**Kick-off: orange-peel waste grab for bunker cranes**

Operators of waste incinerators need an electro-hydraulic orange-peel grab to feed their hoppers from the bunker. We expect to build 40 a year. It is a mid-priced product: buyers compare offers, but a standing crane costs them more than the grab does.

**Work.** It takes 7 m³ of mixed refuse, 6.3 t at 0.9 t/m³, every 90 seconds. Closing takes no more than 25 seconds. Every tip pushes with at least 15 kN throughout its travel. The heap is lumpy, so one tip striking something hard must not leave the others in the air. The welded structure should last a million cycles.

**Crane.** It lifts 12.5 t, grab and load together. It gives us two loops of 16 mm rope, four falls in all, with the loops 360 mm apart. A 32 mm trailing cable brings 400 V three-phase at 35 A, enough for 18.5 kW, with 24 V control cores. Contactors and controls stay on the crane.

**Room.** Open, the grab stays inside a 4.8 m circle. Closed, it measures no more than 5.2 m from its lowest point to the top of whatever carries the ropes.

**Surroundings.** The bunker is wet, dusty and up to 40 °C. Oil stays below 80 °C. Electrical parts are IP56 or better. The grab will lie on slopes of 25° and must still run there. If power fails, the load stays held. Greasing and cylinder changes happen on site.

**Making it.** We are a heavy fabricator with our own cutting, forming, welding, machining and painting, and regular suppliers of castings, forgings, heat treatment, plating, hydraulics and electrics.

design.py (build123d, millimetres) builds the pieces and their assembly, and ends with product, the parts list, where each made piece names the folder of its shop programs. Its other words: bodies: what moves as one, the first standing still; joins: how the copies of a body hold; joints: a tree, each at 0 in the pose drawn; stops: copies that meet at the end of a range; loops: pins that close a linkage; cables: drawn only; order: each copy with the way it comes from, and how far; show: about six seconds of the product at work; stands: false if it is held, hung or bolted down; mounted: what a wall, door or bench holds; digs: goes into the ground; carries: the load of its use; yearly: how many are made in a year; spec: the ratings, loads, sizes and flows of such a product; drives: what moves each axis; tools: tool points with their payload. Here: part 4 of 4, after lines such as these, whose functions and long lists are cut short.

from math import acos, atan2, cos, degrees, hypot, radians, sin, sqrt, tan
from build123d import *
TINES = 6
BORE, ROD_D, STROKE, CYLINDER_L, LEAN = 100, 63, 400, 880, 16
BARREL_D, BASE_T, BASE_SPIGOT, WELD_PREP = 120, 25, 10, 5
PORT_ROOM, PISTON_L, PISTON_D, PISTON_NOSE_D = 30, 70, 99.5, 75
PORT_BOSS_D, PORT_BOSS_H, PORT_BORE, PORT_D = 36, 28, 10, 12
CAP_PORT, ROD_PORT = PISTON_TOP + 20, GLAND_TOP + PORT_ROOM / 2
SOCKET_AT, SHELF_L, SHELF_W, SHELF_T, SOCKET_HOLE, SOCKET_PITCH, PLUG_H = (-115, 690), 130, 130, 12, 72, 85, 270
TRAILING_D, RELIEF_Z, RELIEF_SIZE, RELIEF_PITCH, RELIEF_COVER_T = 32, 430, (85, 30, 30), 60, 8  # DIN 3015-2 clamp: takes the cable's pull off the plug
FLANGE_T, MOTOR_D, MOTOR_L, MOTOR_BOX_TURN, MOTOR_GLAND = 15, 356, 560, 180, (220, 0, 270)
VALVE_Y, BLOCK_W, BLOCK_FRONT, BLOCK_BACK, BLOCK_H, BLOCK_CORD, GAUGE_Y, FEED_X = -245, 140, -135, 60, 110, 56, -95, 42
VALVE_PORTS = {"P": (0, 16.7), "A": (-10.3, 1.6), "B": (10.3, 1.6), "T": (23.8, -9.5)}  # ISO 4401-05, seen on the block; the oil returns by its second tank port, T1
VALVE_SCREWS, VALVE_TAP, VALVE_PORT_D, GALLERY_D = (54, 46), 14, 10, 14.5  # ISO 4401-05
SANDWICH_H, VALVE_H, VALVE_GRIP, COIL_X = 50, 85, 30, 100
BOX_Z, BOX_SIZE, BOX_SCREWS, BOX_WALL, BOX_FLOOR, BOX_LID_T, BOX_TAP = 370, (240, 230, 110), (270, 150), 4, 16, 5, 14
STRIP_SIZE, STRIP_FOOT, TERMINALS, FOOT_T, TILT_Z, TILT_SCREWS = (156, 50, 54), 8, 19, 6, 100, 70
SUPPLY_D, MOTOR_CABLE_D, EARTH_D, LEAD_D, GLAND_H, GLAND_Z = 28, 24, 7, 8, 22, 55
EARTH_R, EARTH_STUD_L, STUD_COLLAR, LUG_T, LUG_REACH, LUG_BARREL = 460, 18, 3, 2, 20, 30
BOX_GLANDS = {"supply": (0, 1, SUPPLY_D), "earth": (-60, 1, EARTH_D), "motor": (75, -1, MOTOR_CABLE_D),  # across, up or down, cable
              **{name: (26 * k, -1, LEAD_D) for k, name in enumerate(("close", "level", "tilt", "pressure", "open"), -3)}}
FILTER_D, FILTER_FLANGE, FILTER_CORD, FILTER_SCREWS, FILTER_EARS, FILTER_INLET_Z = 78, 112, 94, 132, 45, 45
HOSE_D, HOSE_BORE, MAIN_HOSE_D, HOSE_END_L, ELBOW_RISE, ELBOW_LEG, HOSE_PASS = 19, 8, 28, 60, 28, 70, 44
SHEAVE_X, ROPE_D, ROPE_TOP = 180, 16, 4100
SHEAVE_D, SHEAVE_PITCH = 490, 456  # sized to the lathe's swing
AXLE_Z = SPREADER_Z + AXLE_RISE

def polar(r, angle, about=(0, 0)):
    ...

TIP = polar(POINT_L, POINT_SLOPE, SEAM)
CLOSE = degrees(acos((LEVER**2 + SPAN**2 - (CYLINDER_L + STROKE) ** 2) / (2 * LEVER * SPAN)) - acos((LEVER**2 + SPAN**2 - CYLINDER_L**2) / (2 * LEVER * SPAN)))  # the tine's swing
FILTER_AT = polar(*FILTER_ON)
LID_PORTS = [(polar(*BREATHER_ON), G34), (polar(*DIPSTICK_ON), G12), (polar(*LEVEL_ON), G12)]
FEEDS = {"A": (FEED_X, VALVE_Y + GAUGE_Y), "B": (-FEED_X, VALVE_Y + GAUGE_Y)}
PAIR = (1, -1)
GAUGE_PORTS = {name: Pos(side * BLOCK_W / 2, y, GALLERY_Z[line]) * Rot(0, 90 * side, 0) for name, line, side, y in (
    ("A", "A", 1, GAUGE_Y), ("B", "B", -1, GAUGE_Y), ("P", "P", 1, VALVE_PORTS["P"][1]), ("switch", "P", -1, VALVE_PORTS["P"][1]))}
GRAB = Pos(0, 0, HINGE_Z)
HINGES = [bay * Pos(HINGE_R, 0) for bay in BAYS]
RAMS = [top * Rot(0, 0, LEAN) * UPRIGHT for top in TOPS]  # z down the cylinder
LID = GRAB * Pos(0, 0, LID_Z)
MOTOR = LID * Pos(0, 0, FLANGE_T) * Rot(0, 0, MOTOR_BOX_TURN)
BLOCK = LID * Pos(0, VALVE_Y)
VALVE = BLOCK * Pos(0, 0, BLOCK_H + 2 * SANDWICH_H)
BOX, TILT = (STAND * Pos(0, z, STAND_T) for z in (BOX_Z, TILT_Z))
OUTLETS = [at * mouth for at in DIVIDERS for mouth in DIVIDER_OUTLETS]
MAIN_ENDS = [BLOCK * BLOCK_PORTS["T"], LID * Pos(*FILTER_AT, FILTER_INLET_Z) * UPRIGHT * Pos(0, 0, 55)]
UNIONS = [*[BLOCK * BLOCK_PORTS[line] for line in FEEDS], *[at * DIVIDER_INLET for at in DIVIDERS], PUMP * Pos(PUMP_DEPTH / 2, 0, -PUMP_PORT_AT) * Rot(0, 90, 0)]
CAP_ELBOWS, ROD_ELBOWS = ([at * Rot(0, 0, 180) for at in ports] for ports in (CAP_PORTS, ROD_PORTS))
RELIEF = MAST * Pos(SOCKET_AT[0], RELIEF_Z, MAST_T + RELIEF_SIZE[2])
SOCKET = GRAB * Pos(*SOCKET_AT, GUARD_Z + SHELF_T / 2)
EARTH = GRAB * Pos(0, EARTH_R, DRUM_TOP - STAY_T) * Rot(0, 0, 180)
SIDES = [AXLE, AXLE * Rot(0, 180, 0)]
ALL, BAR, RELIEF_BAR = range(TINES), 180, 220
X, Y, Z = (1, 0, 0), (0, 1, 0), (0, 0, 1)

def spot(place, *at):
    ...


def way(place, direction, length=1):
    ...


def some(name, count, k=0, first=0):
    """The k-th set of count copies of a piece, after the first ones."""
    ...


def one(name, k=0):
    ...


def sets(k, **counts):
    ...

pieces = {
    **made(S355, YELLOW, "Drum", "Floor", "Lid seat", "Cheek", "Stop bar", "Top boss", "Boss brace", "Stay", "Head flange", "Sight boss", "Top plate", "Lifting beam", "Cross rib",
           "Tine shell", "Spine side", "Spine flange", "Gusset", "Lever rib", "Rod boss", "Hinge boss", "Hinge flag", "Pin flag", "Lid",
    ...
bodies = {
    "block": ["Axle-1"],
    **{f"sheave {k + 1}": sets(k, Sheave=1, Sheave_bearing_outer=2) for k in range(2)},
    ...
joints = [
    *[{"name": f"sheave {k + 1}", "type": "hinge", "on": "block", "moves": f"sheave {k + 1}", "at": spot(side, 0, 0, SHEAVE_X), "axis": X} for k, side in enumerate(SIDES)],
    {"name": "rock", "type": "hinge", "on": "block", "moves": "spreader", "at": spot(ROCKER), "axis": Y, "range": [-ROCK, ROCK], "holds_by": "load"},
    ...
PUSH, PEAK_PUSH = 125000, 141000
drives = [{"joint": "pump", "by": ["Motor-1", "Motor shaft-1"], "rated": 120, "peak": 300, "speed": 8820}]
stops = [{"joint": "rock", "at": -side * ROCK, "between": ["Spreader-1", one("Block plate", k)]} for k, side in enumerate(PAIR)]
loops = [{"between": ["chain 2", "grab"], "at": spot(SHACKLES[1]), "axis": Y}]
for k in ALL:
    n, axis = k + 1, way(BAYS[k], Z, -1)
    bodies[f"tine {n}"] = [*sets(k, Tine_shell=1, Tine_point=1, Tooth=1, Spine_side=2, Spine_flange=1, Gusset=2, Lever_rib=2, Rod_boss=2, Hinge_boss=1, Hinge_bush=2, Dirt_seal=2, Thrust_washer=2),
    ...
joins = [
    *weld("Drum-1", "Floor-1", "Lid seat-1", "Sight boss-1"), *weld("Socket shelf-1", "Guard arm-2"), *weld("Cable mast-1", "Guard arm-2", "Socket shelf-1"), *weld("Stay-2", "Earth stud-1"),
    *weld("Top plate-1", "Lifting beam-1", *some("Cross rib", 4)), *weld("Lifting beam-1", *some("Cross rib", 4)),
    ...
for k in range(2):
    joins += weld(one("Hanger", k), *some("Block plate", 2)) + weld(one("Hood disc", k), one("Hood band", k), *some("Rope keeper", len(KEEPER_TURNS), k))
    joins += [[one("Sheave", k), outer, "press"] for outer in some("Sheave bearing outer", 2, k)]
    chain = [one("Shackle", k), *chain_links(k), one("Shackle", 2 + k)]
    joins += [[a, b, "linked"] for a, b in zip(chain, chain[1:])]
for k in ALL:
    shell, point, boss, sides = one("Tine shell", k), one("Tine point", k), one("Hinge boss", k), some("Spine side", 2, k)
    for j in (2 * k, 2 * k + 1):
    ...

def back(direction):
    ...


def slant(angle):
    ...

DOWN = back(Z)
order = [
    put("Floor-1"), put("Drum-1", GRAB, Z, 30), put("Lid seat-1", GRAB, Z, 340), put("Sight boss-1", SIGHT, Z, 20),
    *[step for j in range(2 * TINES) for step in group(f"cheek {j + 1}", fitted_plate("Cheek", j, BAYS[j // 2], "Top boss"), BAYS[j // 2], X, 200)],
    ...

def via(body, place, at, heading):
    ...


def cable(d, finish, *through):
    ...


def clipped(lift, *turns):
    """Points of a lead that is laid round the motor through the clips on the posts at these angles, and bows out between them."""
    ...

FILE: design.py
def at_box(name, leaving=1):
    """From the terminal strip out through a gland, or the other way."""
    x, up, _ = BOX_GLANDS[name]
    return [via("grab", BOX, (x, up * y, GLAND_Z), (0, up * leaving, 0)) for y in (STRIP_SIZE[1] / 2, BOX_SIZE[1] / 2 + GLAND_H)[::leaving]]


# Supply, all from the crane's cabinet through the red trailing cable (4 x 10 + 12 x 1.5 mm2), its clamp, the plug and the terminal box:
#   400 V three-phase, 35 A: the cabinet's fuses, motor protection breaker and contactor -> motor cable (4 x 10 mm2 and the thermistor pair).
#   Earth: the earth terminals -> motor frame, box, and by a 10 mm2 lead to the stud on the welded body.
#   24 V DC, fused at 4 A in the cabinet: two controller outputs -> the closing and the opening coil (1.7 A each, 3 x 1.5 mm2);
#   three inputs of 10 mA <- tilt switch (stops lowering), level and temperature switch (stops the pump), pressure switch (closed or open).
#   The crane's emergency stop drops the contactor and both coils; the holding valve then keeps the tines where they are.
# Oil, ISO VG 46, to the middle of the sight glass with the tines closed (155 l in the tank, 180 in all): strainer, pump, block, solenoid, holding
#   and relief valve, distributor A (closes) or B (opens), cylinders; back through the filter. The pump swings to no flow at 180 bar, so the
#   relief valves open only under a blow. A cycle of 90 s leaves about 110 kJ in the oil, which tank, cheeks and barrels shed at a rise of 30 K.
# Hoses: DN10 EN 853 2SN to the cylinders, laid at R250 or more (130 allowed); DN19 EN 854 2TE to the filter, at R150 (110 allowed).
RUBBER, RETURN_R = "black rubber", FILTER_AT[0] - BLOCK_W / 2 - HOSE_END_L
ELBOW_X, ROPE_R = -BARREL_D / 2 - PORT_BOSS_H - ELBOW_RISE, SHEAVE_PITCH / 2
cables = [
    *[cable(ROPE_D, "blackened steel", via("block", side, (-ROPE_R, ROPE_TOP - AXLE_Z, SHEAVE_X), back(Y)),
            *[via("block", side, (*polar(ROPE_R, turn), SHEAVE_X), slant(turn + 90)) for turn in range(180, 361, 30)],
            via("block", side, (ROPE_R, ROPE_TOP - AXLE_Z, SHEAVE_X), Y)) for side in SIDES],
    cable(TRAILING_D, "#a8401c rubber", via("block", GRAB, (0, SOCKET_AT[1], ROPE_TOP), DOWN), *[via("grab", RELIEF, (0, side * RELIEF_SIZE[1] / 2, 0), back(Y)) for side in PAIR],
          via("grab", SOCKET, (0, 0, PLUG_H), DOWN)),
    cable(SUPPLY_D, RUBBER, via("grab", SOCKET, (0, 0, -72), DOWN), via("grab", GRAB, (-65, 575, 1065), (0.4, -1, 0)), via("grab", GRAB, (-5, 360, 1155), (0.1, -1, 0)), *at_box("supply", -1)),
    cable(EARTH_D, "#7aa522 plastic", *at_box("earth"), via("grab", GRAB, (55, 320, 1100), (-0.2, 1, 0)), via("grab", EARTH, (LUG_REACH, 0, STUD_COLLAR + LUG_BARREL), DOWN)),
    cable(MOTOR_CABLE_D, RUBBER, *at_box("motor"), via("grab", LID, (-200, 205, 90), (-1, -0.9, 0)), via("grab", LID, (-240, 105, 100), (0.05, -1, 0.25)),
          via("grab", MOTOR, (*MOTOR_GLAND[:2], MOTOR_GLAND[2] - GLAND_H), Z)),
    cable(LEAD_D, RUBBER, *at_box("close"), via("grab", LID, (135, 225, 175), (1, -0.8, 0)), *clipped(4.5, 30, -30), via("grab", VALVE, (COIL_X + 15, 0, VALVE_H), back(X))),
    cable(LEAD_D, RUBBER, *at_box("level"), via("grab", LID, (120, 225, 160), (1, -0.6, 0)), *clipped(-4.5, 30), via("grab", LID, (*LID_PORTS[2][0], 55), DOWN)),
    cable(LEAD_D, RUBBER, *at_box("pressure"), via("grab", LID, (-75, 215, 165), (-1, -0.15, 0)), *clipped(-4.5, 150, 180, 210), via("grab", BLOCK * GAUGE_PORTS["switch"], (0, 0, 70), DOWN)),
    cable(LEAD_D, RUBBER, *at_box("open"), via("grab", LID, (-85, 218, 180), (-1, -0.25, 0)), *clipped(4.5, 150, 180, 210), via("grab", VALVE, (-COIL_X - 15, 0, VALVE_H), X)),
    cable(LEAD_D, RUBBER, *at_box("tilt"), via("grab", TILT, (0, 25, 20), back(Y))),
    cable(MAIN_HOSE_D, RUBBER, via("grab", MAIN_ENDS[0], (0, 0, HOSE_END_L), Z), via("grab", BLOCK, (FILTER_AT[0], VALVE_PORTS["T"][1] + RETURN_R, FILTER_INLET_Z + 3), (0, 1, -0.1)),
          via("grab", MAIN_ENDS[1], (0, 0, HOSE_END_L), DOWN)),
]
for k in ALL:
    barrel = f"barrel {k + 1}"
    cables += [cable(HOSE_D, RUBBER, via("grab", OUTLETS[k], (0, 0, HOSE_END_L), Z), via(barrel, CAP_ELBOWS[k], (ELBOW_LEG, 0, ELBOW_RISE), back(X))),
               cable(HOSE_D, RUBBER, via("grab", OUTLETS[TINES + k], (0, 0, HOSE_END_L), Z), via(barrel, RAMS[k], (ELBOW_X - HOSE_PASS, 0, CAP_PORT), Z),
                     via(barrel, ROD_ELBOWS[k], (ELBOW_LEG, 0, ELBOW_RISE), back(X)))]

# Closed, the tines enclose 7 m3: at 0.9 t/m3 that is 6.3 t, and 11.0 t in the ropes of a 12.5 t crane
PAYLOAD = 6300
product = {
    "name": "Six-tine electro-hydraulic waste grab, 7 m3, 6.3 t",
    "yearly": 40,
    "pieces": pieces, "bodies": bodies, "joins": joins, "joints": joints, "loops": loops, "stops": stops, "drives": drives, "cables": cables, "order": order,
    "tools": [{"on": one("Tine point", k), "at": spot(HINGES[k], *TIP, 0), "payload_kg": PAYLOAD / TINES} for k in ALL],
    "stands": False, "mounted": some("Sheave", 2),  # they hang in the crane's ropes
    "digs": [copy for k in ALL for copy in sets(k, Tine_point=1, Tooth=1, Tine_shell=1, Spine_side=2, Spine_flange=1, Gusset=2)],
    "show": [{"move": {**{f"stroke {k + 1}": STROKE for k in ALL}, "pump": 1440}, "seconds": 2.2},
             {"move": {"sheave 1": 180, "sheave 2": 180, "sway": 12, "rock": 2}, "seconds": 0.9},
             {"move": {"sheave 1": 360, "sheave 2": 360, "sway": 0, "rock": 0}, "seconds": 0.9},
             {"move": {**{f"stroke {k + 1}": 0 for k in ALL}, "pump": 2880}, "seconds": 2}],
    "carries": [{"on": some("Tine point", TINES), "newtons": round(9.81 * PAYLOAD)}],
    "spec": {
        "grams": 4520000,
        "size": [4200, None, None], "volts": 400, "watts": 18500, "ip": 56,
        "work": [{"drive": "stroke 1", "by": "fluid", "out": "tine 1", "travel": round(CLOSE), "newtons": 25e6, "rated": PUSH}],  # 25 kN m at the hinge
        "loads": [*[{"in": copy, "bar": RELIEF_BAR} for copy in ("Barrel-1", "Pressure pipe-1", "Closing pipe-1", "Opening pipe-1", "Distributor-1", "Valve block-1")],
                  {"on": "Tooth-1", "newtons": 28000, "way": way(HINGES[0], Vector(-TIP[1], TIP[0]).normalized()), "at": spot(HINGES[0], *TIP, 0)}],
        "flows": [{"of": "oil", "bar": BAR, "in": spot(UNIONS[-1], 0, 0, 2), "out": spot(VALVE, *VALVE_PORTS["P"], 5), "bore": VALVE_PORT_D - 1},
                  *[{"of": "oil", "bar": BAR, "in": spot(VALVE, *VALVE_PORTS[line], 5), "out": spot(OUTLETS[k * TINES], 0, 0, HOSE_END_L - 2), "bore": HOSE_BORE - 1} for k, line in enumerate(FEEDS)],
                  {"of": "oil", "bar": BAR, "in": spot(CAP_ELBOWS[0], ELBOW_LEG - 2, 0, ELBOW_RISE), "out": spot(RAMS[0], (BORE + PISTON_NOSE_D) / 4, 0, CAP_PORT + 5), "bore": HOSE_BORE - 1}],
    },
}
